Growers with small or steep fields, orchards and paddies still spray from a knapsack, because a tractor can't get in or would crush the crop. They need a battery-powered spraying drone with four rotors that carries a useful load of liquid, empties it in one flight and is ready again after a refill and a battery change. Farm dealers and cooperatives will sell and repair it. It travels on a flat trailer, lands on rough headlands and works in its own mist of pesticide and liquid fertiliser.

It is a middle-priced working tool: cost matters, but not above repair. The maker is a small assembler of light machinery. It can't laminate composites, and it assembles by hand with common tools.

| Need | Target or limit |
|---|---|
| Volume | 500 a year |
| Liquid carried | 10 litres, 10 kg |
| Mass with battery, tank empty | 17 kg |
| Hover with a full tank | 0.16 h |
| Spray output | at least 1.4 L/min in all; a full tank sprayed in one flight |
| Room with rotors turning | 2.0 x 2.0 m, 0.5 m high |
| Landing | 1 m/s straight down with a full tank, no lasting damage |
| Protection of the electrics | IP54 |
| Supply voltage | under 60 V d.c., fully charged |
| Spray tips | the growers' own flat-fan tips, ISO 8169, 15 mm flange |
| Filling | from a spout up to 30 mm across |
| Repair | a damaged arm or motor exchanged with hand tools, no soldering |

The designer's answer:

**What the load asks of four rotors**

Adding up the pieces gives about 19 kg with the tank empty, so I size everything for 29 kg at take-off. Each rotor then hovers at 29 x 9.81 / 4 = 71 N.

The 2.0 m square allows large, slow propellers. I take bought 28 inch ones, 711 mm across, on centres 990 mm apart sideways and 1,070 mm lengthways. Neighbouring discs stay at least 279 mm apart. Ideal hover power is about 605 W a rotor. At 70% rotor efficiency that is 864 W, or 2.5 N m at 3,300 rpm.

| Pack | Fully charged | Full thrust / weight | Result |
|---|---|---|---|
| 12 cells | 50.4 V | about 1.25 | little left for control; sags under the pump's 44 V |
| 14 cells | 58.8 V | about 1.7 | chosen |
| 15 cells | 63 V | higher | over 60 V |

These thrusts are estimates, scaled from 122 N a rotor at 51.8 V.

| Axis | Needs | Has |
|---|---|---|
| Rotor | 2.5 N m in hover, 2.75 at worst; up to 2.75 x 122 / 71 = 4.7 at full throttle on 51.8 V. A freshly charged pack could ask for 2.75 x 144 / 71 = 5.6, so the flight controller caps its throttle at 51.8 / 58.8 = 88%, and eases the cap as the voltage falls, which holds the torque to 4.7. Bearings and arms are still sized for the uncapped 144 N | 3 N m rated, 5 peak, direct drive |
| Rotor bearings | about 144 N of thrust, on the lower one alone, besides some 70 N of spring preload | 6001, static rating about 2.4 kN, of which about half may be axial |
| Pump | 1.6 L/min x 0.3 MPa = 8 W | 60 W, 0.15 N m rated |

A reducer would let the motor shrink, but adds gears and seals in the spray. The 81 mm outrunner drives directly. Its shaft head takes the bell's lift, and a washer and screw at the foot hand it to the lower bearing.

**Ten litres through the frame**

A tank hung wholly under a closed frame would sit 92 mm lower. To keep the same ground clearance, the craft would grow from 441 to about 533 mm, over the limit. So the tank drops through an opening in the lower plate and rests on a shoulder, with four side bolts to hold it.

That rules out arms that meet in the centre. All four roots sit ahead of the tank, between a 5 mm lower and a 2.5 mm upper plate, 50 mm apart. The battery hangs in front to balance the liquid. The centre of mass still moves, from about 5 mm ahead of the rotor centre when full to 52 mm when empty. The front rotors then lift 0.5 + 52 / 1,070 = 55%.

**Arms without hinges**

The craft travels unfolded, at 1.70 x 1.78 m within the brief's 2.0 m square, so a hinge would only add mass and play. The rear arm is the long one. I load it with 225 N at the motor, about 1.6 times the 144 N of a freshly charged pack. The bare tube is worst where its inner liner ends, 675 mm from the motor.

| Aluminium tube | Stress at 225 N | Rise at 71 N | Mass |
|---|---|---|---|
| 30 x 1.2 | 202 MPa | 10 mm | 0.22 kg |
| 40 x 1.2 | 110 MPa | 4 mm | 0.30 kg |

The 40 mm tube wins. Bonded liners double its wall under the clamps. Two split clamps 68 mm apart hold each root; the outer cap is pulled up with 225 x 768 / 68 = 2.5 kN, or 1.3 kN on each M4 bolt. A key screw places the tube, and a peg in the motor mount sets the motor upright.

**Coming down at 1 m/s**

Rubber pads give 8 mm before their screws touch. Stopping in that distance takes 1 / (2 x 0.008) = 62 m/s², or 6.4 g on average, and the weight adds 1 g to the load. I design for a peak load of 8 g. An even spring then averages 4 g, of which 3 g slow the craft, so it needs 0.5 / (3 x 9.81) = 17 mm of travel, so the legs must bend for the other 9 mm. Whether they do has to be worked out, with taller pads if they don't, and a drop test must prove it. Pads 444 x 557 mm apart give the stance. At full give the strainer clears the ground by 71 - 17 = 54 mm; landing trials must show whether that suits rough headlands.

With a full tank a rear leg then takes about 650 N. Its bracket's tongue, 45 x 6 mm, would see 650 x 100 / 270 = 241 MPa if it worked alone, which is yield for 6061-T6. So the bracket is of 7075-T73, which costs more but yields at about 400 MPa. Across the bolt holes, where 34 mm of width is left, the same sum gives 650 x 91 / 204 = 290 MPa. The leg's end also bears on a shoulder and relieves the tongue. Two bent cheeks stiffen the lower plate beside the tank.

**Liquid out, spray kept out**

Liquid runs from the tank through a three-way cock, strainer, pump and flow meter to a tee. One unbroken hose runs from there through each rear arm to its nozzle, so no joint lies inside a motor pod. A boom would spread more evenly, but adds mass to a craft that is already heavy. Two size 02 tips give 1.6 L/min at 0.3 MPa.

The power board sits under a gasketed hood, and leads leave through foam seals. Two 6 AWG leads feed it, and 12 AWG pairs run inside the arms to potted speed controllers. Downwash cools these and leaves through slots in the pod's floor, which also drain it. The motors' stators, magnets and bearings are bought, as are propellers, battery, pump, valves, controllers and connectors.

**Who makes what at 500 a year**

| Pieces | Material | Process and what it asks |
|---|---|---|
| Frame plates | 6061-T6 | laser; flat outlines |
| Root clamps and caps | 6061-T6 | laser, then seat milled; one section for both |
| Arms, legs | 6061-T6 tube | sawn, drilled in a jig |
| Leg brackets | 7075-T73 | extruded; one constant section |
| Skids, cheeks, tray, pump bracket | 5052-H32 | laser and bend; inner bend radius no less than the thickness |
| Motor mounts, saddle caps | A380 | die cast; 2,000 of each repay the die; 2° draft |
| Motor base, bell, nozzle stem | 6061-T6 | turned |
| Motor shaft | 42CrMo4 | turned, hardened, ground |
| Pod shells; leg shoes | ASA; PA6-GF30 | injection moulded; drafted |
| Board hood | PC-ABS V0 | injection moulded; flame retardant |
| Canopy | ASA | vacuum formed; a cheap tool suits 500 |
| Tank | HDPE | rotomoulded; fittings welded on |
| Seals, gaskets | foam, FKM | die cut |

**Building it and getting back in**

Clamp halves, cheeks and landing gear go onto the lower plate first, then the power board. Each arm arrives with its motor and pod, is laid on its key screw, capped and bolted from below. Hood, upper plate and avionics follow, then tray, pump, tank, nozzles and canopy. Propellers and battery come last.

To exchange an arm, canopy, hood and upper plate come off, and the battery tray too, because one clamp bolt of every arm lies above it. Then the arm's plugs, a rear arm's hose and four clamp bolts are undone. It is slow, but needs only hand tools. A motor is quicker: open the pod (at the rear, take the nozzle off its hose first), pull three bullet plugs, take down the speed controller and undo four screws.

**Against the brief**

| Target | Verdict |
|---|---|
| 10 litres | to be tested: the moulded tank holds close to this, so fill one with water |
| 17 kg | missed: about 19 kg, partly the price of an aluminium frame. I see no cheap way to save 2 kg, so I ask the buyer: will 19 kg do? |
| 0.16 h hover | to be tested: about 3.7 kW x 0.16 h = 592 Wh of 725 Wh, but the rotors take 4 x 864 W = 3.46 kW of that, which leaves only 7% for losses in motors and controllers. Those losses have to be worked out first: even drained flat, the pack gives 725 / 0.16 = 4.5 kW, and if hover comes near that it must grow |
| 1.4 L/min, tank in one flight | to be tested: by the tips' rating 1.6 L/min, so 10 litres take 6.3 of the 9.6 min in the air |
| 2.0 x 2.0 x 0.5 m | met: 1.70 x 1.78 x 0.44 m |
| 1 m/s landing | to be tested; the plate has little in reserve, so its stress at 8 g must be calculated before the drop, and the plate thickened if it would yield |
| IP54 | to be tested |
| Pesticide and liquid fertiliser | not shown: samples of the plastics, rubbers and bare aluminium must be soaked in both |
| Under 60 V | met: 58.8 V |
| ISO 8169 tips | met for tips 8 mm across the flats; 10 mm ones need a second pair of caps, which isn't in the model yet and must come in the box; wider ones need another cap |
| 30 mm spout | met: the filler basket is 31 mm clear at its narrowest |
| Refill and battery change | met: the filler cap unscrews; one buckle and one plug free the battery, which lifts over the tray's lip and slides out to the left |
| Arm or motor exchange | met, with much dismantling for an arm |
| 500 a year, middle price | processes chosen for it; not costed, so the price stays open until parts and labour are added up |

Other trade-offs are mine. Hover uses up to 92% of the motors' rated torque, and full throttle 94% of their peak. Both figures rest on estimates, so a bench run must show that the windings stay cool enough, or the motors must grow. Four rotors can't survive the loss of one, so the flight controller holds the craft inside a fence, at no more than 5 m/s, and stops the other three within 0.5 s if one fails. In that time three rotors at full thrust could add 3 x 122 / 19 x 0.5 = 9.6 m/s sideways to an empty craft. From 20 m up it then falls for 2 s, and lands up to 0.5 x (5 + 4.8) + 2 x 14.6 = 34 m away. With 5 m for errors of position, people must stay 40 m outside the fence, and the craft may fly no higher than 20 m above the lowest ground within that distance. On a slope of over 17 / 40 = 42% it would break that height even 3 m above the ground. There, up to 60%, it flies no higher than 3 m and people stay 50 m outside the fence: the ground that far off lies 3 + 0.6 x 50 = 33 m below, so the fall lasts 2.6 s and the craft needs 4.9 + 2.6 x 14.6 + 5 = 48 m. A tethered test must prove the half second. Full throttle can draw 4 x 50 = 200 A, more than the battery's 150 A fuse carries for long. The flight controller therefore allows it for 2 s in any 10, and otherwise holds the lift to 1.3 times the full weight. Hover takes 3,700 / 51.8 = 71 A, so the rotors then draw about 71 x 1.3^1.5 = 105 A. The fuse's own curve must confirm the 2 s.

One more need is missed, besides the mass: the arms have no fuses of their own, only the battery's. Each arm needs one on the power board, screwed on so that it changes without soldering, which can break 58.8 V d.c. and carries 50 A but opens before the 12 AWG pair overheats; its rating and its room under the hood have to be worked out. The model below doesn't have these fuses, and no craft may be sold until they are in.

design.py (build123d, millimetres) builds the pieces and their assembly, and ends with product, the parts list, where each made piece names the folder of its shop programs. Its other words: bodies: what moves as one, the first standing still; joins: how the copies of a body hold; joints: a tree, each at 0 in the pose drawn; holds_by: the pair that keeps a setting, or hand, or load; cables: drawn only; order: each copy with the way it comes from, and how far; show: about six seconds of the product at work; comes_out: pulls right out; carries: the load of its use; yearly: how many are made in a year; spec: the ratings, loads, sizes and flows of such a product; drives: what moves each axis; tools: tool points with their payload; balances: it walks, flies, swims or balances. Part 1 of 4:

FILE: design.py
"""Agricultural spraying quadcopter, 10 litres. The nose points to -y, the craft's left is +x."""

import functools
import math

from build123d import *


LOW = (Align.CENTER, Align.CENTER, Align.MIN)
HIGH = (Align.CENTER, Align.CENTER, Align.MAX)
UP, DOWN = (0, 0, 1), (0, 0, -1)
FLIP = Rot(180, 0, 0)
CLEAR = {3: 3.4, 4: 4.5, 5: 5.5}  # clearance holes, ISO 273 medium
SINK = {3: 6.8, 4: 9}  # countersinks for ISO 10642
PLATE, SHEET_ALLOY = "aluminium 6061-T6", "aluminium 5052-H32"
CLINCH_HOLE = 5.4  # M4 self-clinching nut
SQUEEZE = 0.3  # of flat rubber seals
SHEET, SHEET_R = 2, 2  # trays and brackets, and their inner bend radius

# Rotors: side, rear, sense (1 is anticlockwise from above), parked angle of the blades
ROTORS = {"front right": (-1, False, 1, 124), "front left": (1, False, -1, 55), "rear left": (1, True, 1, -30), "rear right": (-1, True, -1, 30)}
ROTOR_X, ROTOR_Y, ARM_Z = 495, 535, 340

# Arms. Pairs are (front, rear); distances run from the motor's axis.
ARM_HEADING = (-33, 59)
ARM_LENGTH = (520, 750)
ARM_D, ARM_WALL, ARM_TIP = 40, 1.2, 30
COLLAR_AT, COLLAR_D, COLLAR_BORE, COLLAR_LENGTH = (395, 640), 46, 39, 50
CLAMP_AT, CLAMP_SPACING = (470, 700), 68
CLAMP_WIDTH, CLAMP_THICK, CLAMP_GAP, CLAMP_BOLT = 60, 12, 1.5, 25
CAP_TAP = (13, 12)  # M4 in a root cap, from its split face and from its top
PEG_AT, PEG_D, PEG_HOLE = 49, 4, 4.2  # clocks the pod on its tube, as a key screw in the inner clamp's seat places the tube
# Bonded liners double the tube's wall under the clamps: 104 MPa of hoop stress at 3 kN a bolt, and 62 MPa of bending at 225 N on a rear motor.
LINER_D, LINER_BORE, LINER_FLANGE_D, LINER_FLANGE, LINER_HOLE = 37.4, 35, 39.6, 1.5, 4.5
ROOT_LINER, TIP_LINER = (105, 12), (60, PEG_AT - ARM_TIP)  # length, and the hole's distance from the tube's end

# Centre frame. Outlines are the left half.
BAY, LOWER_THICK, UPPER_THICK = 50, 5, 2.5
BAY_FLOOR, BAY_TOP = ARM_Z - BAY / 2, ARM_Z + BAY / 2
BELLY_Z, ROOF_Z = BAY_FLOOR - LOWER_THICK, BAY_TOP + UPPER_THICK
LOWER_OUTLINE = [(0, -323), (95, -315), (164, -248), (168, -72), (160, -20), (160, 132), (169, 163), (118, 210)]
LOWER_WINDOWS = [[(98, -176), (98, -228), (84, -232), (62, -206)], [(18, -216), (18, -250)]]
NOSE_WINDOW = [(26, -308), (70, -304), (70, -294), (38, -277), (26, -277)]
UPPER_OUTLINE = [(0, -278), (64, -292), (90, -309), (126, -256), (142, -200), (146, -110), (169, -78), (110, -38), (69, -70), (69, -168), (50, -188)]
PLATE_R, TANK_GAP = 6, 3.5
FRAME_POST = (112, -182)
HOSE_SLOT, HOSE_SLOT_SIZE, EDGING = (146, -138), (64, 16), 1.2
GROMMET_HOLE = 14
LEAD_GROMMETS = [(-10, -280), (10, -280), (88, -34), (-88, -34)]
LAMP_AT, LAMP_HOLE = (0, -308), 8

# Landing gear
LEG_X, LEG_Y, LEG_BASE = 135, -43, 421  # the legs' tops: half track, middle and distance along the craft
LEG_HEADING, LEG_SPLAY = 48, 28
LEG_WIDTH, LEG_THICK, LEG_WALL, LEG_LENGTH = 50, 10, 1.8, 282
LEG_TOP, LEG_BOLT_END, LEG_BOLT_PITCH = 18, 20, 25
TONGUE_WIDTH, TONGUE_THICK, TONGUE_DEPTH = 45, 6, 42
BRACKET_IN, BRACKET_OUT, BRACKET_THICK, BRACKET_OUTER_SCREW, BRACKET_TAP = 16, 14, 9, 6, 8.5
SKID_R, PAD_D, PAD_HEIGHT, PAD_SEAT, PAD_IN = 12, 26, 14, 10.5, 48  # the pads are 45 Shore A, and give 8 before their screws touch down
FERRULE_D, FERRULE_LENGTH, FERRULE_FLANGE = 6, 3, 0.8  # in each pad
SHOE_HEIGHT, SHOE_WALL, SHOE_FLOOR, SHOE_PLAY = 36, 2.6, 2.5, 0.15

# Canopy: feature lines from the left ear to the middle of the nose
CANOPY_WALL, CANOPY_BASE, WELL_FLOOR = 2, 262, 346
CANOPY_LINES = [
    [(196, 0), (194, -60), (189, -155), (190, -272), (138, -364), (92, -364), (0, -366)],  # skirt
    [(179, 0, 316), (178, -60, 316), (174, -155, 319), (173, -260, 318), (114, -328, 322), (84, -332, 312), (0, -339, 302)],  # lip
    [(177, 0, 372), (176, -60, 389), (169, -155, 391), (160, -263, 384), (109, -324, 370), (80, -328, 363), (0, -334, 352)],  # crease
    [(135, 0, 390), (132, -60, 415), (128, -150, 414), (127, -243, 406), (80, -288, 393), (64, -289, 388), (0, -291, 387)],  # shoulder
    [(114, 0, 394), (107, -61, 419), (102, -141, 415), (100, -205, 411), (81, -246, 406), (62, -247, 397), (0, -249, 397)],  # flute beside the ridge
    [(100, 0, 398), (92, -62, 431), (88, -135, 429), (86, -175, 424), (81, -205, 418), (60, -206, 406), (0, -208, 406)],  # ridge
    [(70, 0, 390), (70, -60, 422), (68, -120, 421), (66, -146, 418), (58, -154, 414), (44, -155, 409), (0, -156, 409)],  # edge of the well
    [(62, 0), (62, -60), (61, -115), (59, -139), (52, -147), (40, -148), (0, -149)],  # foot of the well
    [(42, 0), (42, -60), (41, -110), (40, -122), (36, -127), (28, -128), (0, -129)]]  # its floor
CANOPY_LINE_BLENDS, CANOPY_STATION_BLENDS = [5, 8, 9, 8, 5, 6, 7], [40, 50, 12, 8, 7, 14]
CANOPY_REAR = [(230, -88), (111, -22), (80, -40)]
CANOPY_RIM = [(230, 303), (122, 303), (70, 280)]  # seen from the front
ARM_NOTCH, TRIM_R = 48, 11

# Tank: (height, left half of the outline) from the sump to the top
TANK_WALL, TANK_HALF, TANK_LEAN, TANK_FOOT, TANK_SUMP, TANK_PARTING, TANK_TOP = 3, 128, 6, 152, 128, 332, 402
FOOT_HALF = TANK_HALF - (BAY_FLOOR - TANK_FOOT) * math.tan(math.radians(TANK_LEAN))
TANK_WAIST = [(104, -9), (TANK_HALF, 14), (TANK_HALF, 125), (90, 162), (34, 162)]
TANK_RINGS = [
    (TANK_SUMP, [(30, 58), (40, 62), (40, 98), (30, 102), (12, 102)]),
    (TANK_SUMP, [(52, 40), (64, 50), (64, 110), (50, 120), (20, 120)]),
    (TANK_FOOT, [(96, -5), (FOOT_HALF, 10), (FOOT_HALF, 122), (80, 154), (30, 154)]),
    ((BAY_FLOOR, BAY_FLOOR, BAY_FLOOR, 321, 321), TANK_WAIST),
    ((320, BAY_FLOOR, BAY_FLOOR, 323, 323), [(108, -14), (140, 11), (141, 130), (94, 174), (36, 178)]),
    (TANK_PARTING, [(110, -18), (150, 15), (170, 143), (95, 185), (42, 236)]),
    (TANK_TOP - 6, [(106, -13), (146, 19), (165, 140), (91, 180), (39, 231)]),
    (TANK_TOP, [(90, 8), (122, 32), (138, 126), (76, 160), (30, 218)]),
    (TANK_TOP, [(70, 30), (95, 45), (105, 112), (56, 140), (20, 190)])]
TANK_RING_BLENDS, TANK_CORNER_BLENDS = [10, 12, 3, 4, 9, 10, 10], [14, 14, 16, 14, 18]
GROOVE_FROM, GROOVE_TO, GROOVE_R, GROOVE_DEPTH = -70, 180, 46, 17
FILLER_Y, NECK_D, NECK_PITCH, NECK_HEIGHT, NECK_PILOT, NECK_BORE = 184, 50, 3, 20, 45, 40  # M50 x 3
WELD_FLANGE, WELD_LIP = 2.5, 4  # of the fittings that are hot-plate welded to the tank
BASKET_SEAT_D, BASKET_SEAT, BASKET_DEPTH = 42.5, 2, 65
CAP_D, CAP_HEIGHT, CAP_TOP, CAP_RIBS, VENT_D = 55, 19, 2.5, 24, 5
CAP_BAR, CAP_BAR_AT = (18, 2, 1.2), 15  # across the top, each side of the vent
CAP_RELIEF_D, CAP_RELIEF = 50.4, 5
GASKET_D, GASKET_BORE, GASKET_THICK = 49.6, 39, 1.5
SUMP_Y, SPIGOT_D, SPIGOT_PITCH, SPIGOT_HEIGHT, SPIGOT_PILOT, SPIGOT_BORE = 80, 32, 2, 15, 28, 23  # M32 x 2
OUTLET_D, OUTLET_GRIP, OUTLET_FLOOR, OUTLET_GASKET = 40, 10, 8, 2
OUTLET_FLATS, OUTLET_FLAT_HEIGHT = 36, 7.5  # for a 36 spanner
COCK_DROP, COCK_REACH, COCK_D, COCK_PLUG, COCK_BORE = 13, 26, 22, 15, 8  # three-way cock under the outlet
PORT_D, PORT_PITCH = 12, 1.5  # M12 x 1.5 push-in fittings
PORT_SEAL, PORT_SEAT, ELBOW_SEAL = 2, 1.6, 1.5  # the seal in a port, free and squeezed; the one under the outlet
OUTLET_RELIEF_D, OUTLET_RELIEF = 32.4, 4  # where the turned thread runs out
SWITCH_X, SWITCH_D = 40, 16
TANK_BOLT_Z, TANK_BOLT_Y, TANK_BOSS_D, TANK_BOSS, INSERT_D, INSERT_LENGTH = 250, (42, 98), 22, 8, 6, 6  # bosses on the unbroken wall
CHEEK_EDGE, CHEEK_WIDE_EDGE, CHEEK_WIDE_TO = 159, 164, -60
CHEEK_OUTLINE = [(-87, 300), (-75, 297), (-60, 286), (-10, 220), (125, 220), (138, 280)]  # y and z of the lower edge
CHEEK_SCREW_X, CHEEK_SCREW_Y = 150, (-58, -18, 54, 126)
GUIDE_Y, GUIDE_RISE, GUIDE_SIZE = (10, 70), 27, (34, 8, 23)  # carry hose and leads along the cheeks

# Pump and its bracket
WEB_Y, WEB_FLANGE, WEB_HALF, WEB_RIB = 170, 27, 102, 18
WEB_FOOT_X, WEB_FOOT_Z = (66, -14), (206, 118)
WEB_OUTLINE = [(WEB_HALF, BELLY_Z + 1), (WEB_HALF, BELLY_Z - WEB_RIB), (40, BELLY_Z - WEB_RIB), (40, 232), *[(WEB_FOOT_X[0], z) for z in WEB_FOOT_Z], *[(WEB_FOOT_X[1], z) for z in WEB_FOOT_Z[::-1]],
               (-34, 236), (-34, BELLY_Z - WEB_RIB), (-WEB_HALF, BELLY_Z - WEB_RIB), (-WEB_HALF, BELLY_Z + 1)]
WEB_SCREWS = [(x, 186) for x in (-94, -68, -24, 24, 68, 94)]
PUMP_X, PUMP_Z, PUMP_STANDOFF, PUMP_R, PUMP_FOOT, PUMP_PORT, MOUNT_HEIGHT = 84, 160, 36, 26, 4, 38, 10
PUMP_INLET_D, PUMP_INLET, PUMP_OUTLET_REACH, PUMP_SOCKETS = 16, 10, 14, (-40, -54)
STRAINER_D, STRAINER_LENGTH, STRAINER_REACH = 36, 70, 24
PUMP_FEET = [(PUMP_X - x, PUMP_Z + z) for x in (34, 84) for z in (-31, 31)]
PIPE_OFF, METER_Z, METER_LENGTH, METER_EARS, TEE_HEIGHT = 22, 259, 34, 22, 10
PUMP_MOTOR_END, PUMP_ROTOR_D, TEE_REACH, METER_R = 80, 42, 20, 14
TEE_THREAD, COCK_THREAD, CLIP_REACH = 7, 8, 6
COMPASS, COMPASS_X, COMPASS_Z = (24, 12, 6), -60, 300

BATTERY, BATTERY_R, BATTERY_Y = (200, 160, 80), 4, -158
TRAY_BOTTOM, TRAY_PLAY, TRAY_FLANGE = 205, 4, 16
TRAY_END, TRAY_LIP, TRAY_TAB = 70, 10, 156  # the pack meets a wall at the far end, and drops behind a lip at the mouth
BATTERY_PAD, BATTERY_PAD_SIZE, BATTERY_PAD_R = 2, (190, 150), 6
TRAY_HALF = BATTERY[1] / 2 + TRAY_PLAY
TRAY_SCREWS = [(side * x, BATTERY_Y + end * (TRAY_HALF + 11)) for side in (-1, 1) for x, end in ((66, -1), (80, 1))]
TRAY_WINDOW, TRAY_WINDOW_X, TRAY_WINDOW_Z = (56, 62), 34, 257
FLOOR_WINDOW, FLOOR_WINDOW_X = (56, 116), 42
STRAP_WIDTH, STRAP_THICK, STRAP_Z, STRAP_SCREW_X = 25, 1.5, 272, 78  # across the mouth
STRAP_NOTCH, STRAP_PLAY = 12, 1  # in each wall, so that the strap draws the pack against the end wall
SOCKET, SOCKET_X, SOCKET_Z, SOCKET_SCREW = (30, 48, 60), -90, 254, 18
PLUG_DROP, PLUG_LENGTH = 14, 30

# Distribution board and avionics
BOARD, BOARD_R, BOARD_Y, BOARD_THICK, BOARD_SPACER, BOARD_HOLE = (112, 92), 3, -86, 2, 5, 4.3
BOARD_TOP = BAY_FLOOR + BOARD_SPACER + BOARD_THICK
BOARD_FRONT = BOARD_Y - BOARD[1] / 2
BOARD_POSTS = [(x, y) for x in (-44, 44) for y in (-100, -50)]
BOARD_WAIST, BOARD_NOTCH = 80, 24  # room for the two side plugs
PIN_IN, PIN_PITCH, PIN_HOLE = 13.4, 7.2, 2.7  # XT60PW
PUMP_PIN_IN, PUMP_PIN_PITCH, PUMP_PIN_HOLE = 10, 5, 1.9  # XT30PW
TERMINAL, TERMINAL_PINS, TERMINAL_PIN_PITCH, TERMINAL_PIN_HOLE = 13, 5, 2.54, 1.5  # press-fit M6 terminal of 25 pins, 10 A each
TERMINAL_CLEAR = 2  # bare laminate between the minus terminal's block and the plus copper
TERMINAL_X, TERMINAL_IN, ARM_PLUG_X, PLUG_IN, SIDE_PLUG_Y = 9, 14, (45, 26), 16, -75
CONTROLLER, CONTROLLER_Y, DAMPER = (90, 44, 15), -224, 3
RECEIVER_AT, TAPE = (100, -218), 1
ARM_PLUG, PUMP_PLUG, PUMP_PLUG_OUT, TERMINAL_HEIGHT, LUG_REACH = (15.6, 36, 8.2), (26, 10.2, 6), 14, 10, 26
SIGNAL_PLUG, SIGNAL_PLUG_OUT, SIGNAL_PIN_IN, SIGNAL_PIN_PITCH, SIGNAL_PIN_HOLE = (14, 12.5, 6), 2, 9, 2.5, 0.95  # JST XH, lying
LEAD_PLUG_D, LEAD_PLUG, LEAD_SOCKET_D, LEAD_SOCKET, LEAD_KEY, SOCKET_PITCH = 7, 12, 5, 4, 1.5, 9  # sealed M5 x 0.5 circular plugs, which pass the grommets
SUPPLY_PLUG_D, SUPPLY_SOCKET_D = 9.7, 8  # the pump's supply has an M8 x 1 plug, which fits no 5 V socket
MAIN_WIRE, ARM_WIRE, TWIN_LEAD, SIGNAL_LEAD, WIRE_PITCH = 8.5, 4.5, 4, 2.5, 7.6  # 6 AWG, 12 AWG; the pitch of a pair
HOOD, HOOD_Y, HOOD_R, HOOD_WALL, HOOD_FLANGE, HOOD_DRAFT = (122, 128), -99, 5, 2, 5, 1  # seals the board and its plugs onto the lower plate
FOAM, FOAM_SEAT, FOAM_LAP, WASHER, WASHER_SEAT = 3, 2, 2.5, 1.2, 1  # foam seals and rubber washers, free and squeezed
HOOD_RIM, HOOD_TOP = BAY_FLOOR + FOAM_SEAT, WELL_FLOOR - CANOPY_WALL - WASHER_SEAT
BOARD_POST = HOOD_TOP - HOOD_WALL - BOARD_TOP
FRONT_SEAL, SIDE_SEAL, BARRIER = (111, 22.8), (15, 15), (1.4, 36, 15)
WIRE_Z, HOSE_Z, HOSE_END_Z, SIGNAL_Z = 13, -9, -2, 378  # wires and hose in a tube; the flight controller's sockets

# Pod: x runs outward along the arm, z up from the arm's axis
DECK_Z, DECK_THICK, POD_BOTTOM, POD_WALL = 29, 5, -28, 2
POD_RINGS = [
    (POD_BOTTOM, [(14, 14), (6, 22), (-34, 22), (-42, 14)]),
    (POD_BOTTOM, [(31, 22), (20, 39), (-42, 39), (-53, 32)]),
    (-12, [(45, 26), (30, 45), (-46, 45), (-68, 37)]),
    (8, [(58, 28), (36, 47), (-46, 47), (-69, 38)]),
    (DECK_Z, [(59, 29), (37, 48), (-46, 48), (-70, 39)])]
POD_RING_BLENDS, POD_CORNER_BLENDS, DECK_R = [6, 6, 6], [9, 9, 8, 7], 18
SADDLE_END, SADDLE_WIDTH, SADDLE_WALL, SADDLE_RIB, NOTCH_END = -80, 54, 3.5, 3, -51
HUMP_END, HUMP_TOP, CAST_DRAFT = -47, 44, 2
SADDLE_SCREWS = [(x, y) for x in (-60, -37) for y in (-27, 27)]
BOSS_D, BOSS_TAP, EAR_FROM, EAR_WIDTH, EAR_THICK, CAP_WALL = 9, 11.5, -65, 64, 7, 3.5
EAR_ROOT_R, GUSSET_X, GUSSET_THICK, GUSSET_SLOPE, GUSSET_SUNK = 1.2, (-53.5, -43.5), 4, 28, 0.3  # tie the cap's ears to its shell
POD_FLOOR, POD_POSTS, POST_STUD, POST_TAP = POD_BOTTOM + POD_WALL, [(x, y) for x in (-20, 12) for y in (-27, 27)], 4.5, 12
ESC, ESC_X, ESC_PAD, ESC_EAR, ESC_FIN, ESC_SCREWS = (54, 34, 24), 16, 0.5, 3, 6, [(-2, 21.5), (34, -21.5)]
# The downwash enters by the deck's nose, passes the speed controller's fins and leaves by the shell's floor, which so drains too.
AIR_INLET, AIR_INLET_AT, AIR_OUTLET, AIR_OUTLET_X, AIR_OUTLETS, AIR_OUTLET_PITCH = (17, 7), (50, 11), (19, 4), 28.5, 5, 7.5
PHASE_AT, PHASE_HOLE, PHASE_Z, PHASE_PITCH, PHASE_PLUG_D, PHASE_PLUG = (0, -35.5), 13, 14, 6, 5.2, 9

# Motor: 81 x 20 stator, 36 slots, 42 magnets, 100 rpm/V
MOTOR_D, MOTOR_PCD = 90, 44
BASE_Z, BASE_D, BASE_FLANGE, BASE_RING_D, BASE_RING = DECK_Z + DECK_THICK, 88, 5, 52, 8
STATOR_Z, STATOR_D, STATOR_BORE, STATOR_HEIGHT, STATOR_SEAT_D, SLOTS, COIL_END = 48, 81, 34, 20, 38, 36, 4.5
BEARING_BORE, BEARING_D, BEARING_WIDTH, BEARING_RING_D, BEARING_Z, SHOULDER_D = 12, 28, 8, 17.1, (41, 60), 24  # 6001-2RS C3
# The lower bearing is located; the upper one slides in its seat, on a wave washer.
SEAT_D, SLIDING_SEAT_D, JOURNAL_D = 27.99, 28.01, 12.005  # M7, H7 and k5
WAVE_D, WAVE_BORE, WAVE_THICK, WAVES, WAVE_FREE, WAVE_GAP = 27.5, 21, 0.4, 3, 1.2, 0.6
HUB_TOP = BEARING_Z[1] + BEARING_WIDTH
RING_Z, RING_BORE, MAGNET_BORE, MAGNET_HEIGHT, POLES, BOND = 40.5, 87, 81.8, 21, 42, 0.06
BELL_Z, BELL_SPIGOT, BELL_RIM, BELL_CROWN, BELL_BOSS_D, BELL_CUP_D = 74, 4, 2.5, 80, 31, 83
BELL_BORE, BELL_VENTS, BELL_VENT_D, BELL_VENT_PCD = 12.5, 8, 8, 62  # cooling air enters under the flux ring and leaves by the vents
SHAFT_HEAD_D, SHAFT_HEAD_Z, SHAFT_PRESS, SHAFT_SHORT, SHAFT_TAP, PILOT_D, PILOT_HEIGHT = 15, 85, 0.03, 0.4, 11, 10, 8
SPACER_D, SPACER_BORE, RETAINER_THICK = 16, 12.2, 3

# Propeller, 28 x 12 inch, of carbon laminate with a solid hub
PROP_Z, PROP_HUB_D, PROP_HUB, PROP_PCD, PROP_TAP, BLADE_EDGE = 87, 46, 10, 22, 9, 0.9
# radius, leading edge, trailing edge, thickness, share of it under the chord (negative: hollow underneath, 5% camber), angle
BLADE = [
    (8, 20, -20, 8.5, 0.55, 0),
    (26, 16, -16, 8.5, 0.55, 0),
    (40, 13, -16, 8.5, 0.6, 11),
    (62, 21, -29, 6.5, 0.5, 21),
    (95, 25, -40, 4.4, 0.1, 22),
    (140, 23, -38, 4.2, -0.35, 18),
    (200, 19, -30, 3.6, -0.45, 14),
    (260, 14, -22, 3, -0.4, 11),
    (320, 8, -14, 2.2, -0.35, 9),
    (355.5, 2, -9, 1.6, -0.2, 8)]
BLADE_STATIONS = 36
HUB_CAP_D, HUB_CAP_THICK, HUB_CAP_CHAMFER = 32, 3.5, 0.8

# Nozzle under each rear pod
NOZZLE_X, STEM_D, STEM_BORE, STEM_END = -8, 16, 9.5, -99  # the hose runs through the stem, so no joint lies in the pod
STEM_FLANGE_D, STEM_FLANGE, STEM_PCD = 30, 4, 23
NOZZLE_PLATE, NOZZLE_PLATE_R, HOSE_HOLE = 4, 5, 15  # carries the stem on the pod's posts
LUG_TOP, LUG_FACE, LUG_SCREWS = -74, 11, (-80, -93)
BODY_TOP, VALVE_Z, VALVE_D, TURRET_Z, BODY_END = -100, -120, 34, -138, -167
TURRET_D, TURRET_HEX, TURRET_HEX_LENGTH, TURRET_STEP, BAYONET_Z, BAYONET_PIN = 19, 13, 8, 60, -150, 4
TIP_FLANGE_D, TIP_FLANGE, TIP_D, TIP_FLATS, TIP_LENGTH, FILTER_FLANGE = 15, 2.5, 12, 8, 10, 2  # ISO 8169 tip
GREEN_D, GREEN_HEIGHT, GREEN_WALL, WING_SPAN, WING_HEIGHT, WING_THICK = 29, 33, 2.5, 48, 19, 3


# ---------------------------------------------------------------- places and shared shapes

def both_sides(half):
    return [*half, *[(-x, *rest) for x, *rest in reversed(half) if x]]


def mirrored(half, sign=1):
    return [(sign * x, *rest) for x, *rest in half]


def on_circle(d, count=4, start=45):
    return [(d / 2 * math.cos(a), d / 2 * math.sin(a)) for k in range(count) for a in [math.radians(start + 360 * k / count)]]


def point(place, *p):
    return (place * Pos(*p)).position


def way(place, *v):
    return point(place, *v) - place.position


def pod_place(side, rear):
    heading = ARM_HEADING[rear]
    return Location((side * ROTOR_X, ROTOR_Y if rear else -ROTOR_Y, ARM_Z), (0, 0, heading if side > 0 else 180 - heading))


def leg_place(side, rear):
    heading = LEG_HEADING if rear else -LEG_HEADING
    return Location((side * LEG_X, LEG_Y + (rear - 0.5) * LEG_BASE, BELLY_Z), (0, 0, heading if side > 0 else 180 - heading))


def wall_place(side, y):
    """On the tank's leaning side at a bolt, z pointing out."""
    x = TANK_HALF - (BAY_FLOOR - TANK_BOLT_Z) * math.tan(math.radians(TANK_LEAN))
    return Pos(side * x, y, TANK_BOLT_Z) * Rot(0, side * (90 + TANK_LEAN), 0)


CORNERS = [spec[:2] for spec in ROTORS.values()]
PODS = [pod_place(*corner) for corner in CORNERS]
SPRAY_PODS = PODS[2:]
SPINDLES = [Location(pod.position, (0, 0, spec[3])) for pod, spec in zip(PODS, ROTORS.values())]
CLAMPS = [pod * Pos(-CLAMP_AT[rear] - back, 0, 0) for pod, (_, rear) in zip(PODS, CORNERS) for back in (0, CLAMP_SPACING)]
CLAMP_BOLTS = [point(clamp, 0, y, 0) for clamp in CLAMPS for y in (-CLAMP_BOLT, CLAMP_BOLT)]
SEAT_SCREWS, KEY_SCREWS = ([clamp.position for clamp in CLAMPS[inner::2]] for inner in (0, 1))
LEG_TOPS = [leg_place(*corner) for corner in CORNERS]
LEAN = Rot(0, -LEG_SPLAY, 0)
LEGS = [top * LEAN for top in LEG_TOPS]
LEG_END = LEG_TOP + LEG_LENGTH
LEG_BOLTS = [(y, -z) for z in (LEG_TOP + LEG_BOLT_END, LEG_END - LEG_BOLT_END) for y in (-LEG_BOLT_PITCH / 2, LEG_BOLT_PITCH / 2)]
# One clamp bolt of each front arm also holds the leg bracket under it, and one of each rear arm the cheek.
SHARED_BOLTS = [min(CLAMP_BOLTS, key=lambda b: (b - top.position).length) for top in LEG_TOPS[:2]]
SHARED = point(LEG_TOPS[1].inverse(), *SHARED_BOLTS[1])
BRACKET_HOLES = [(x, sign * abs(SHARED.Y)) for x in (SHARED.X, BRACKET_OUTER_SCREW) for sign in (-1, 1)]
BRACKET_SCREWS = [point(top, *hole, 0) for top in LEG_TOPS for hole in BRACKET_HOLES[2:]]
BRACKET_BOLTS = [p for top in LEG_TOPS for hole in BRACKET_HOLES[:2] for p in [point(top, *hole, 0)] if all(math.hypot(p.X - b.X, p.Y - b.Y) > 1 for b in SHARED_BOLTS)]
CHEEK_BOLTS = [max(CLAMP_BOLTS, key=lambda b: side * b.X) for side in (-1, 1)]
SHORT_BOLTS = [b for b in CLAMP_BOLTS if b not in SHARED_BOLTS]
SKID_Z = PAD_HEIGHT + TONGUE_THICK / 2
HEEL_DEPTH = (BELLY_Z - SKID_Z) / math.cos(math.radians(LEG_SPLAY))
HEEL = point(LEGS[2], 0, 0, -HEEL_DEPTH)
SKID_HALF = HEEL.Y - LEG_Y
HEEL_REACH = (SKID_R + TONGUE_THICK / 2) * math.tan(math.radians(90 + LEG_SPLAY) / 2) + 1
SKID_OFFSET = -HEEL_REACH * math.cos(math.radians(LEG_HEADING))
SKIDS = [Location((side * HEEL.X, LEG_Y, SKID_Z), (0, 0, 90 - 90 * side)) for side in (-1, 1)]
PADS = [Pos(side * (HEEL.X + SKID_OFFSET), LEG_Y + end * (SKID_HALF - PAD_IN), 0) for side in (-1, 1) for end in (-1, 1)]
CHEEK_SCREWS = [(side * CHEEK_SCREW_X, y) for side in (-1, 1) for y in CHEEK_SCREW_Y]
BELLY_SCREWS = CHEEK_SCREWS + WEB_SCREWS + TRAY_SCREWS
PLATE_NUTS = BELLY_SCREWS + [(b.X, b.Y) for b in BRACKET_BOLTS]
TANK_BOLTS = [wall_place(side, y) for side in (-1, 1) for y in TANK_BOLT_Y]
NECK_PLACE, SPIGOT_PLACE, SWITCH_PLACE = Pos(0, FILLER_Y, TANK_TOP), Pos(0, SUMP_Y, TANK_SUMP) * FLIP, Pos(SWITCH_X, SUMP_Y, TANK_SUMP)
TANK_HOLES = [(NECK_PLACE, NECK_PILOT), (SPIGOT_PLACE, SPIGOT_PILOT), (SWITCH_PLACE * FLIP, SWITCH_D)]
WEB_FACE = WEB_Y + SHEET
PUMP_Y, PIPE_Y = WEB_FACE + PUMP_STANDOFF, WEB_FACE + PIPE_OFF
WEB_NUTS = [*PUMP_FEET, (-METER_EARS, METER_Z), (METER_EARS, METER_Z)]
TRAY_FRONT = BATTERY_Y - TRAY_HALF - SHEET
BATTERY_Z = TRAY_BOTTOM + SHEET + BATTERY_PAD
SOCKET_SCREWS = [(SOCKET_X, SOCKET_Z + z) for z in (-SOCKET_SCREW, SOCKET_SCREW)]
STRAP_NUTS = [Pos(STRAP_SCREW_X, BATTERY_Y + side * TRAY_HALF, STRAP_Z) * Rot(90 * side, 0, 0) for side in (-1, 1)]
NECK_TOP = TANK_TOP + NECK_HEIGHT
SPIGOT_END = TANK_SUMP - SPIGOT_HEIGHT
OUTLET_Z = SPIGOT_END - OUTLET_GASKET + SQUEEZE - OUTLET_FLOOR
COCK_Z = OUTLET_Z - ELBOW_SEAL + SQUEEZE - COCK_DROP
GREEN_Z = BODY_END - FILTER_FLANGE + SQUEEZE - TIP_FLANGE - GREEN_WALL
METER_TOP, PUMP_OUTLET_Z, STRAINER_TOP = METER_Z + METER_LENGTH / 2, PUMP_Z + PUMP_PORT, PUMP_Z - PUMP_PORT + PUMP_INLET - COCK_Z
STEM_SCREWS = on_circle(STEM_PCD, 3, 60)
POST_LENGTH = (DECK_Z - POD_FLOOR, DECK_Z - POD_FLOOR - NOZZLE_PLATE)
CLIP_AT = (WEB_FOOT_X[0] + CLIP_REACH, WEB_Y + SHEET / 2)
PAIR_Z, MAIN_Z, SIDE_Z = BOARD_TOP + ARM_PLUG[2] / 2, BOARD_TOP + TERMINAL_HEIGHT, BOARD_TOP + PUMP_PLUG[2] / 2
FRONT_SEAL_HOLES = both_sides([(TERMINAL_X, MAIN_Z - HOOD_RIM, MAIN_WIRE), *[(x + pole * WIRE_PITCH / 2, PAIR_Z - HOOD_RIM, ARM_WIRE) for x in ARM_PLUG_X for pole in (-1, 1)]])
SIDE_SEAL_HOLES = [(0, SIDE_Z - HOOD_RIM, TWIN_LEAD)]
SEAL_PLACES = [Location((x, y, HOOD_RIM), (0, 0, heading)) * Rot(90 + HOOD_DRAFT, 0, 0) for x, y, heading in
               [(0, HOOD_Y - HOOD[1] / 2 + HOOD_WALL, 180), *[(side * (HOOD[0] / 2 - HOOD_WALL), SIDE_PLUG_Y, -90 * side) for side in (-1, 1)]]]
# Sockets, each in its unit's coordinates with z pointing out
CONTROLLER_SOCKETS = [Pos(0, 0, SIGNAL_Z - ROOF_Z - DAMPER) * place for place in
                      [*[Pos(k * SOCKET_PITCH, CONTROLLER[1] / 2, 0) * Rot(-90, 0, 0) for k in range(-4, 5)], Pos(0, -CONTROLLER[1] / 2, 0) * Rot(90, 0, 0),
                       *[Pos(side * CONTROLLER[0] / 2, RECEIVER_AT[1] - CONTROLLER_Y, 0) * Rot(0, 90 * side, 0) for side in (-1, 1)]]]
(SUPPLY_SOCKET, THROTTLE_SOCKET), METER_SOCKET, SWITCH_SOCKET = [Pos(x, 0, PUMP_R) for x in PUMP_SOCKETS], Pos(METER_R, 4, 0) * Rot(0, 90, 0), Pos(0, 0, -10) * FLIP
PHASE_SOCKETS = [Pos(k * PHASE_PITCH, -ESC[1] / 2, PHASE_Z) * Rot(90, 0, 0) for k in (-1, 0, 1)]
CONTROLLER_PLACE, PUMP_PLACE, METER_PLACE = Pos(0, CONTROLLER_Y, ROOF_Z + DAMPER), Pos(PUMP_X, PUMP_Y, PUMP_Z), Pos(0, PIPE_Y, METER_Z)
LEAD_PLUGS = [*[CONTROLLER_PLACE * s for s in CONTROLLER_SOCKETS], PUMP_PLACE * THROTTLE_SOCKET, METER_PLACE * METER_SOCKET, SWITCH_PLACE * SWITCH_SOCKET]
SUPPLY_PLUG = PUMP_PLACE * SUPPLY_SOCKET


def eased(rows, blends):
    """Control rows of a surface that runs straight between the given rows and rounds each over its blend."""
    def between(a, b, share):
        return [p + (q - p) * share for p, q in zip(a, b)]

    def beside(a, b, blend):
        return between(a, b, min(blend * len(a) / sum((q - p).length for p, q in zip(a, b)), 0.42))

    out = [rows[0]]
    for before, row, after, blend in zip(rows, rows[1:], rows[2:], blends):
        start = beside(row, before, blend)
        out += [between(out[-1], start, 0.5), start, row, beside(row, after, blend)]
    return out + [between(out[-1], rows[-1], 0.5), rows[-1]]


def sculpted(lines, line_blends, station_blends, inset=0, lifts=(0, 0)):
    """A solid skinned over feature lines, from the flat first one up to the flat last one, with blended creases.
    inset gives the room inside a wall of that thickness; lifts then move its two flat faces."""
    net = eased(list(zip(*eased(lines, line_blends))), station_blends)
    closed, last, top = lines[0][0] == lines[0][-1], len(net) - 1, len(net[0]) - 1

    def tangent(a, p, b):
        return sum(((v - u).normalized() for u, v in ((a, p), (p, b)) if u != v), Vector()).normalized()

    def moved(i, j):
        p, edge = net[i][j], i in (0, last)
        before, after = (last - 1, 1) if closed and edge else (max(i - 1, 0), min(i + 1, last))
        normal = tangent(net[before][j], p, net[after][j]).cross(tangent(net[i][max(j - 1, 0)], p, net[i][min(j + 1, top)]))
        q = p + normal.normalized() * inset
        return Vector(q.X, p.Y + inset if edge and not closed else q.Y, p.Z + lifts[j > 0] if j in (0, top) else q.Z)

    def curve(points):
        return [Edge.make_bezier(*points[k:k + 3]) for k in range(0, len(points) - 1, 2)]

    grid = [[moved(i, j) for j in range(top + 1)] for i in range(last + 1)]
    patches = [Face.make_bezier_surface([row[j:j + 3] for row in grid[i:i + 3]]) for i in range(0, last, 2) for j in range(0, top, 2)]
    bottom, lid = [row[0] for row in grid], [row[-1] for row in grid]
    caps = [curve(bottom), curve(lid)]
    if not closed:
        sill, step = Edge.make_line(bottom[0], bottom[-1]), Edge.make_line(lid[0], lid[-1])
        caps = [[*caps[0], sill], [*caps[1], step], [*curve(grid[0]), step, *curve(grid[-1]), sill]]
    return Solid(Shell([*patches, *(Face(Wire(edges)) for edges in caps)]))


def ring(corners):
    """A closed feature line, clockwise from above, that starts in the middle of its last side."""
    corners = [Vector(c) for c in corners]
    middle = (corners[0] + corners[-1]) / 2
    return [middle, *corners, middle]


def outline(points, radius=0, plane=Plane.XY):
    with BuildSketch(plane) as s:
        clockwise = sum((b[0] - a[0]) * (b[1] + a[1]) for a, b in zip(points, [*points[1:], points[0]])) > 0
        Polygon(*(points[::-1] if clockwise else points), align=None)
        if radius:
            fillet(s.vertices(), radius)
    return s.sketch


def bent_section(points, thickness, radius, plane):
    """The section of a bent sheet along its middle line."""
    with BuildSketch(plane) as s:
        with BuildLine():
            FilletPolyline(*points, radius=radius + thickness / 2)
        trace(line_width=thickness)
    return s.sketch


def turned(profile):
    """A piece revolved about z from (diameter, z) corners."""
    with BuildPart() as p:
        revolve(outline([(d / 2, z) for d, z in profile], plane=Plane.XZ), Axis.Z)
    return p.part


def sleeve(outside, bore, z0, z1):
    return turned([(bore, z0), (outside, z0), (outside, z1), (bore, z1)])


def drilled(d, depth, tap=0, tap_depth=0):
    """The room of a blind hole from z = 0 down, with the drill's point and its thread at the major diameter."""
    thread = [(tap, 0), (tap, -tap_depth), (d, -tap_depth)] if tap else [(d, 0)]
    return turned([(0, 0), *thread, (d, -depth), (0, -depth - 0.3 * d)])


# ---------------------------------------------------------------- centre frame and arms

def make_lower_plate():
    with BuildPart() as p:
        with BuildSketch(Plane.XY.offset(BELLY_Z)):
            add(outline(both_sides(LOWER_OUTLINE), PLATE_R))
            add(offset(outline(both_sides(TANK_WAIST[:4]), PLATE_R), TANK_GAP, mode=Mode.PRIVATE), mode=Mode.SUBTRACT)
            for window in [*map(both_sides, LOWER_WINDOWS), NOSE_WINDOW, mirrored(NOSE_WINDOW, -1)]:
                add(outline(window, PLATE_R - 1), mode=Mode.SUBTRACT)
            with Locations(*[(b.X, b.Y) for b in CLAMP_BOLTS + BRACKET_SCREWS], *both_sides([FRAME_POST]), *BOARD_POSTS):
                Circle(CLEAR[4] / 2, mode=Mode.SUBTRACT)
            with Locations(*PLATE_NUTS):
                Circle(CLINCH_HOLE / 2, mode=Mode.SUBTRACT)
            with Locations(*LEAD_GROMMETS):
                Circle(GROMMET_HOLE / 2, mode=Mode.SUBTRACT)
            with Locations(LAMP_AT):
                Circle(LAMP_HOLE / 2, mode=Mode.SUBTRACT)
            with Locations(*both_sides([HOSE_SLOT])):
                SlotOverall(*HOSE_SLOT_SIZE, rotation=90, mode=Mode.SUBTRACT)
        extrude(amount=LOWER_THICK)
        with Locations(*[Pos(s.X, s.Y, BELLY_Z) * FLIP for s in SEAT_SCREWS + KEY_SCREWS]):
            CounterSinkHole(CLEAR[4] / 2, SINK[4] / 2, LOWER_THICK, 90)
    return p.part


def make_upper_plate():
    with BuildPart() as p:
        with BuildSketch(Plane.XY.offset(BAY_TOP)):
            add(outline(both_sides(UPPER_OUTLINE), PLATE_R))
            with Locations(*[(b.X, b.Y) for b in CLAMP_BOLTS], *both_sides([FRAME_POST])):
                Circle(CLEAR[4] / 2, mode=Mode.SUBTRACT)
        extrude(amount=UPPER_THICK)
    return p.part


def clamp_section(bore=ARM_D):
    with BuildSketch(Plane.YZ) as s:
        with Locations((0, CLAMP_GAP / 2)):
            Rectangle(CLAMP_WIDTH, (BAY - CLAMP_GAP) / 2, align=(Align.CENTER, Align.MIN))
        fillet(s.vertices(), 0.5)
        Circle(bore / 2, mode=Mode.SUBTRACT)
    return s.sketch


def make_root_clamp():
    """The lower half, which is screwed to the plate before its arm is laid in."""
    with BuildPart() as p:
        extrude(clamp_section(), CLAMP_THICK / 2, both=True)
        with Locations(*[(0, y, BAY / 2) for y in (-CLAMP_BOLT, CLAMP_BOLT)]):
            Hole(CLEAR[4] / 2)
        with Locations((0, 0, BAY / 2)):
            Hole(2)
    return p.part


def make_root_cap():
    """The upper half, tapped from below for the clamp bolts and from above for the upper plate."""
    with BuildPart() as p:
        extrude(clamp_section(), CLAMP_THICK / 2, both=True)
        with Locations(*[(0, y, BAY / 2) for y in (-CLAMP_BOLT, CLAMP_BOLT)]):
            Hole(2)
    return p.part


def make_arm(rear):
    """One length of tube, without a hinge: it comes off by its four clamp bolts."""
    with BuildPart() as p:
        with BuildSketch(Plane.YZ.offset(-ARM_TIP)):
            Circle(ARM_D / 2)
            Circle(ARM_D / 2 - ARM_WALL, mode=Mode.SUBTRACT)
        extrude(amount=-ARM_LENGTH[rear])
        with Locations(Pos(-PEG_AT, 0, 0), Pos(-CLAMP_AT[rear] - CLAMP_SPACING, 0, 0) * FLIP):
            Cylinder(PEG_HOLE / 2, BAY, align=LOW, mode=Mode.SUBTRACT)
    return p.part


def make_front_arm():
    return make_arm(False)


def make_rear_arm():
    return make_arm(True)


def liner_profile(length):
    """Its origin is the tube's end, and z points out of it. The mouth is eased for the leads."""
    return [(LINER_BORE, -length), (LINER_D - 1, -length), (LINER_D, 1 - length), (LINER_D, 0), (LINER_FLANGE_D, 0), (LINER_FLANGE_D, LINER_FLANGE), (LINER_BORE + 2, LINER_FLANGE), (LINER_BORE, LINER_FLANGE - 1)]


def make_liner(length, hole_at):
    with BuildPart() as p:
        add(turned(liner_profile(length)))
        with Locations(Pos(0, 0, -hole_at) * Rot(0, 90, 0)):
            Cylinder(LINER_HOLE / 2, ARM_D, align=LOW, mode=Mode.SUBTRACT)
    return p.part


def make_root_liner():
    return make_liner(*ROOT_LINER)


def make_tip_liner():
    return make_liner(*TIP_LINER)


def make_arm_collar():
    with BuildPart() as p:
        with BuildSketch(Plane.YZ):
            Circle(COLLAR_D / 2)
            Circle(COLLAR_BORE / 2, mode=Mode.SUBTRACT)
        extrude(amount=-COLLAR_LENGTH)
    return p.part


# ---------------------------------------------------------------- landing gear

def make_leg():
    with BuildPart() as p:
        with BuildSketch(Plane.XY.offset(-LEG_TOP)):
            RectangleRounded(LEG_THICK, LEG_WIDTH, LEG_WALL)
            Rectangle(LEG_THICK - 2 * LEG_WALL, LEG_WIDTH - 2 * LEG_WALL, mode=Mode.SUBTRACT)
        extrude(amount=-LEG_LENGTH)
        with BuildSketch(Plane.YZ):
            with Locations(*LEG_BOLTS):
                Circle(CLEAR[5] / 2)
        extrude(amount=LEG_THICK, both=True, mode=Mode.SUBTRACT)
    return p.part


def bracket_section():
    """A head under the plate, a shoulder for the leg's end and a chamfered tongue inside the leg."""
    tip, shoulder, tongue = LEG_TOP + TONGUE_DEPTH, LEG_THICK / 2, TONGUE_THICK / 2
    flank = [(shoulder, LEG_TOP), (tongue, LEG_TOP), (tongue, tip - 1), (tongue - 1, tip)]
    leaning = [point(LEAN, x, 0, -depth) for x, depth in both_sides(flank)]
    head = [(-3, -BRACKET_THICK), (-BRACKET_IN, -BRACKET_THICK), (-BRACKET_IN, 0), (BRACKET_OUT, 0)]
    return [*head, *[(p.X, p.Z) for p in leaning]]


def make_leg_bracket():
    with BuildPart() as p:
        extrude(outline(bracket_section(), plane=Plane.XZ), TONGUE_WIDTH / 2, both=True)
        with Locations(*BRACKET_HOLES[:2]):
            Hole(CLEAR[4] / 2)
        with Locations(*BRACKET_HOLES[2:]):
            add(drilled(3.3, BRACKET_TAP + 2.5, 4, BRACKET_TAP), mode=Mode.SUBTRACT)
        with Locations(*[LEAN * Pos(0, y, z) * Rot(0, 90, 0) for y, z in LEG_BOLTS[:2]]):
            Cylinder(CLEAR[5] / 2, LEG_THICK, mode=Mode.SUBTRACT)
    return p.part


def make_skid():
    """A flat bar whose ends are bent up on the skew, to run into the legs."""
    reach = HEEL_DEPTH - LEG_END + TONGUE_DEPTH
    tip = point(LEAN, 0, 0, reach)
    heels = [Location((0, end * SKID_HALF, 0), (0, 0, end * LEG_HEADING)) for end in (1, -1)]
    with BuildPart() as p:
        corners = [point(heel, -HEEL_REACH, y * TONGUE_WIDTH / 2, 0) for heel in heels for y in (1, -1)]
        extrude(outline([(c.X, c.Y) for c in corners]), TONGUE_THICK / 2, both=True)
        for heel in heels:
            section = bent_section([(-HEEL_REACH, 0), (0, 0), (tip.X, tip.Z)], TONGUE_THICK, SKID_R, Plane(heel * Plane.XZ.location))
            extrude(section, TONGUE_WIDTH / 2, both=True)
            with Locations(*[heel * LEAN * Pos(0, y, z + HEEL_DEPTH) * Rot(0, 90, 0) for y, z in LEG_BOLTS[2:]]):
                Cylinder(CLEAR[5] / 2, LEG_THICK, mode=Mode.SUBTRACT)
        with Locations(*[(SKID_OFFSET, end * (SKID_HALF - PAD_IN)) for end in (1, -1)]):
            Cylinder(CLEAR[4] / 2, TONGUE_THICK, mode=Mode.SUBTRACT)
    return p.part


def shoe_body():
    with BuildPart() as p:
        with BuildSketch(Plane.XY.offset(-SHOE_FLOOR)):
            RectangleRounded(LEG_THICK + 2 * (SHOE_PLAY + SHOE_WALL), LEG_WIDTH + 2 * (SHOE_PLAY + SHOE_WALL), LEG_WALL + SHOE_WALL)
        extrude(amount=SHOE_HEIGHT, taper=-0.5)
        chamfer(p.edges().group_by(Axis.Z)[0], 2)
    return p.part


def make_leg_shoe(bolted=True):
    with BuildPart() as p:
        add(shoe_body())
        with BuildSketch():
            RectangleRounded(LEG_THICK + 2 * SHOE_PLAY, LEG_WIDTH + 2 * SHOE_PLAY, LEG_WALL)
        extrude(amount=SHOE_HEIGHT, taper=-0.5, mode=Mode.SUBTRACT)
        Box(TONGUE_THICK + 4 * SHOE_PLAY, TONGUE_WIDTH + 4 * SHOE_PLAY, 2 * SHOE_FLOOR, mode=Mode.SUBTRACT)
        if bolted:
            with Locations(*[Pos(0, y, LEG_BOLT_END) * Rot(0, 90, 0) for y, _ in LEG_BOLTS[2:]]):
                Cylinder(CLEAR[5] / 2, 2 * LEG_THICK, mode=Mode.SUBTRACT)
    return p.part


def make_skid_pad():
    with BuildPart() as p:
        Cone(PAD_D / 2 - 2, PAD_D / 2, PAD_HEIGHT, align=LOW)
        fillet(p.edges().sort_by(Axis.Z)[0], 2)
        Cone(6, 5.5, PAD_SEAT, align=LOW, mode=Mode.SUBTRACT)
        Hole(FERRULE_D / 2)
    return p.part


# ---------------------------------------------------------------- canopy

@functools.cache
def canopy_body(inset):
    levels = [CANOPY_BASE, *[None] * 6, WELL_FLOOR, WELL_FLOOR]
    lines = [[Vector(*p, z) if z else Vector(p) for p in both_sides(line)] for z, line in zip(levels, CANOPY_LINES)]
    return sculpted(lines, CANOPY_LINE_BLENDS, CANOPY_STATION_BLENDS + CANOPY_STATION_BLENDS[-2::-1], inset, (-inset, -inset))


def make_canopy():
    width = CANOPY_REAR[0][0]
    with BuildPart() as p:
        add(canopy_body(0))
        add(canopy_body(CANOPY_WALL), mode=Mode.SUBTRACT, clean=False)
        extrude(outline(both_sides([(width, 20), *CANOPY_REAR]), TRIM_R), 2 * ARM_Z, mode=Mode.SUBTRACT, clean=False)
        extrude(outline(both_sides([(width, 0), *CANOPY_RIM]), TRIM_R, Plane.XZ), 2 * width, both=True, mode=Mode.SUBTRACT, clean=False)
        with BuildSketch(*[Plane(pod * Plane.YZ.offset(-CLAMP_AT[0]).location) for pod in PODS[:2]]):
            with Locations((0, -ARM_D)):
                SlotCenterToCenter(2 * ARM_D, ARM_NOTCH, rotation=90)
        extrude(amount=2 * ARM_D, mode=Mode.SUBTRACT, clean=False)
        with BuildSketch(Plane.XY.offset(WELL_FLOOR)):
            with Locations(*BOARD_POSTS):
                Circle(CLEAR[5] / 2)
        extrude(amount=2 * CANOPY_WALL, both=True, mode=Mode.SUBTRACT, clean=False)
    return p.part


# ---------------------------------------------------------------- tank

@functools.cache
def tank_body(inset):
    """The closed shape, with the groove along its top."""
    levels = [z if isinstance(z, tuple) else [z] * len(half) for z, half in TANK_RINGS]
    lines = [ring(both_sides([(*p, z) for p, z in zip(half, zs)])[::-1]) for zs, (_, half) in zip(levels, TANK_RINGS)]
    axis_z, middle = TANK_TOP - GROOVE_DEPTH + GROOVE_R, (GROOVE_FROM + GROOVE_TO) / 2
    with BuildPart() as p:
        add(sculpted(lines, TANK_RING_BLENDS, TANK_CORNER_BLENDS + TANK_CORNER_BLENDS[::-1], inset, (inset, -inset)))
        with BuildSketch(Plane.YZ):
            with Locations((middle, axis_z)):
                Ellipse((GROOVE_TO - GROOVE_FROM) / 2 + inset, GROOVE_R + inset)
            split(bisect_by=Plane.XZ.offset(-axis_z), keep=Keep.BOTTOM)
        revolve(axis=Axis((0, 0, axis_z), (0, 1, 0)), mode=Mode.SUBTRACT, clean=False)
    return p.part


def make_tank():
    with BuildPart() as p:
        add(tank_body(0), clean=False)
        add(tank_body(TANK_WALL), mode=Mode.SUBTRACT, clean=False)
        for place, d in TANK_HOLES:
            with BuildSketch(Plane(place)):
                Circle(d / 2)
        extrude(amount=2 * TANK_WALL, both=True, mode=Mode.SUBTRACT, clean=False)
    return p.part


def fitting_profile(d, pilot, height, pitch):
    """A threaded fitting whose flange is hot-plate welded onto the tank; its origin is the weld face."""
    flange, relief, run_out = d + 2 * WELD_LIP, d - 1.3 * pitch, WELD_FLANGE + 1.5 * pitch
    return [(d - pitch, height), (d, height - pitch / 2), (d, run_out), (relief, run_out), (relief, WELD_FLANGE), (flange, WELD_FLANGE), (flange, 0), (pilot, 0), (pilot, 0.5 - TANK_WALL), (pilot - 1, -TANK_WALL)]


def neck_bore():
    return [(BASKET_SEAT_D, NECK_HEIGHT), (BASKET_SEAT_D, NECK_HEIGHT - BASKET_SEAT), (NECK_BORE, NECK_HEIGHT - BASKET_SEAT)]


def make_fitting(d, pilot, bore, height, pitch):
    return turned([*bore[::-1], *fitting_profile(d, pilot, height, pitch), (bore[-1][0], -TANK_WALL)])

def make_filler_neck():
    return make_fitting(NECK_D, NECK_PILOT, neck_bore(), NECK_HEIGHT, NECK_PITCH)


def make_sump_spigot():
    return make_fitting(SPIGOT_D, SPIGOT_PILOT, [(SPIGOT_BORE, SPIGOT_HEIGHT)], SPIGOT_HEIGHT, SPIGOT_PITCH)


def make_tank_boss():
    """Hot-plate welded onto the tank's side, which closes its bore; it takes a threaded insert."""
    return sleeve(TANK_BOSS_D, INSERT_D, 0, TANK_BOSS)


def make_filler_cap(threaded=True):
    """Its origin is the face that presses the gasket, which lies in the thread's relief."""
    depth, cored = CAP_HEIGHT - CAP_TOP, NECK_D - 1.5 * NECK_PITCH
    with BuildPart() as p:
        with Locations((0, 0, CAP_TOP)):
            Cone(CAP_D / 2, CAP_D / 2 - 0.3, CAP_HEIGHT, align=HIGH)
        fillet(p.edges().sort_by(Axis.Z)[-1], 2)
        with Locations((0, 0, -depth)):
            with PolarLocations(CAP_D / 2 - 0.7, CAP_RIBS):
                Cone(1.6, 1.2, CAP_HEIGHT - 3, align=LOW)
        with BuildSketch(Plane.XY.offset(CAP_TOP)):
            with GridLocations(2 * CAP_BAR_AT, 0, 2, 1):
                SlotOverall(*CAP_BAR[:2])
        extrude(amount=CAP_BAR[2], taper=10)
        if threaded:
            Cylinder(NECK_D / 2, depth, align=HIGH, mode=Mode.SUBTRACT)
            Cylinder(CAP_RELIEF_D / 2, CAP_RELIEF, align=HIGH, mode=Mode.SUBTRACT)
        else:
            Cone(cored / 2 + 0.4, cored / 2 + 0.2, depth, align=HIGH, mode=Mode.SUBTRACT)
        Hole(VENT_D / 2)
    return p.part


def make_cap_gasket():
    return sleeve(GASKET_D, GASKET_BORE, 0, GASKET_THICK)


def outlet_profile():
    top, seat = OUTLET_FLOOR + OUTLET_GASKET + OUTLET_GRIP, OUTLET_FLOOR
    return [(PORT_D, 0), (OUTLET_D - 6, 0), (OUTLET_D, 3), (OUTLET_D, top - 0.5), (OUTLET_D - 1, top), (SPIGOT_D + 1, top), (SPIGOT_D, top - 0.5),
            (SPIGOT_D, seat + OUTLET_RELIEF), (OUTLET_RELIEF_D, seat + OUTLET_RELIEF), (OUTLET_RELIEF_D, seat), (PORT_D, seat)]


def make_tank_outlet():
    with BuildPart() as p:
        add(turned(outlet_profile()))
        with GridLocations(0, OUTLET_FLATS + OUTLET_D, 1, 2):
            Box(OUTLET_D, OUTLET_D, OUTLET_FLAT_HEIGHT, align=LOW, mode=Mode.SUBTRACT)
    return p.part


def make_left_cheek():
    """Hangs under the plate beside the tank, and takes two of its bolts."""
    lean, flange_z, face = math.radians(TANK_LEAN), BELLY_Z - SHEET / 2, TANK_BOLTS[2] * Pos(0, 0, TANK_BOSS)
    front, rear, bottom = CHEEK_OUTLINE[0][0], CHEEK_OUTLINE[-1][0], min(z for _, z in CHEEK_OUTLINE)
    web = [(TANK_HALF + (TANK_BOSS + SHEET / 2) / math.cos(lean) - (BAY_FLOOR - z) * math.tan(lean), z) for z in (flange_z, bottom - 5)]
    with BuildPart() as p:
        with BuildSketch(Plane.XZ.offset(-rear)):
            add(bent_section([(CHEEK_WIDE_EDGE, flange_z), *web], SHEET, SHEET_R, Plane.XY))
        extrude(amount=rear - front)
        with BuildSketch(Plane(face.position - Vector(0, TANK_BOLT_Y[0], 0), x_dir=(0, 1, 0), z_dir=way(face, 0, 0, 1))):
            edge = [(y, (z - face.position.Z) / math.cos(lean)) for y, z in CHEEK_OUTLINE]
            add(outline([*edge, (rear + 1, edge[-1][1]), (rear + 1, -TANK_BOLT_Z), (front - 1, -TANK_BOLT_Z), (front - 1, edge[0][1])]))
            with Locations(*[(y, 0) for y in TANK_BOLT_Y]):
                Circle(CLEAR[5] / 2)
        extrude(amount=SHEET, mode=Mode.SUBTRACT)
        with BuildSketch(Plane.XY.offset(BELLY_Z)):
            add(outline([(CHEEK_WIDE_EDGE, CHEEK_WIDE_TO), (CHEEK_EDGE, CHEEK_SCREW_Y[1]), (CHEEK_EDGE, rear), (CHEEK_WIDE_EDGE, rear)]))
            with Locations(*[(CHEEK_SCREW_X, y) for y in CHEEK_SCREW_Y], (CHEEK_BOLTS[1].X, CHEEK_BOLTS[1].Y)):
                Circle(CLEAR[4] / 2)
        extrude(amount=-SHEET, mode=Mode.SUBTRACT)
    return p.part


def make_right_cheek():
    with BuildPart() as p:
        add(mirror(make_left_cheek(), Plane.YZ, mode=Mode.PRIVATE))
    return p.part


def make_pump_bracket():
    middle, flange_z = WEB_Y + SHEET / 2, BELLY_Z - SHEET / 2
    with BuildPart() as p:
        extrude(bent_section([(WEB_Y + WEB_FLANGE, flange_z), (middle, flange_z), (middle, 0)], SHEET, SHEET_R, Plane.YZ), WEB_HALF, both=True)
        with BuildSketch(Plane.XZ.offset(-WEB_Y)) as web:
            add(outline(WEB_OUTLINE))
            fillet(web.vertices().filter_by_position(Axis.Y, 0, BELLY_Z), 4)
            with Locations(*WEB_NUTS):
                Circle(CLINCH_HOLE / 2, mode=Mode.SUBTRACT)
        extrude(amount=WEB_FLANGE, both=True, mode=Mode.INTERSECT)
        with Locations(*[(x, y, BELLY_Z) for x, y in WEB_SCREWS]):
            Hole(CLEAR[4] / 2, SHEET)
    return p.part
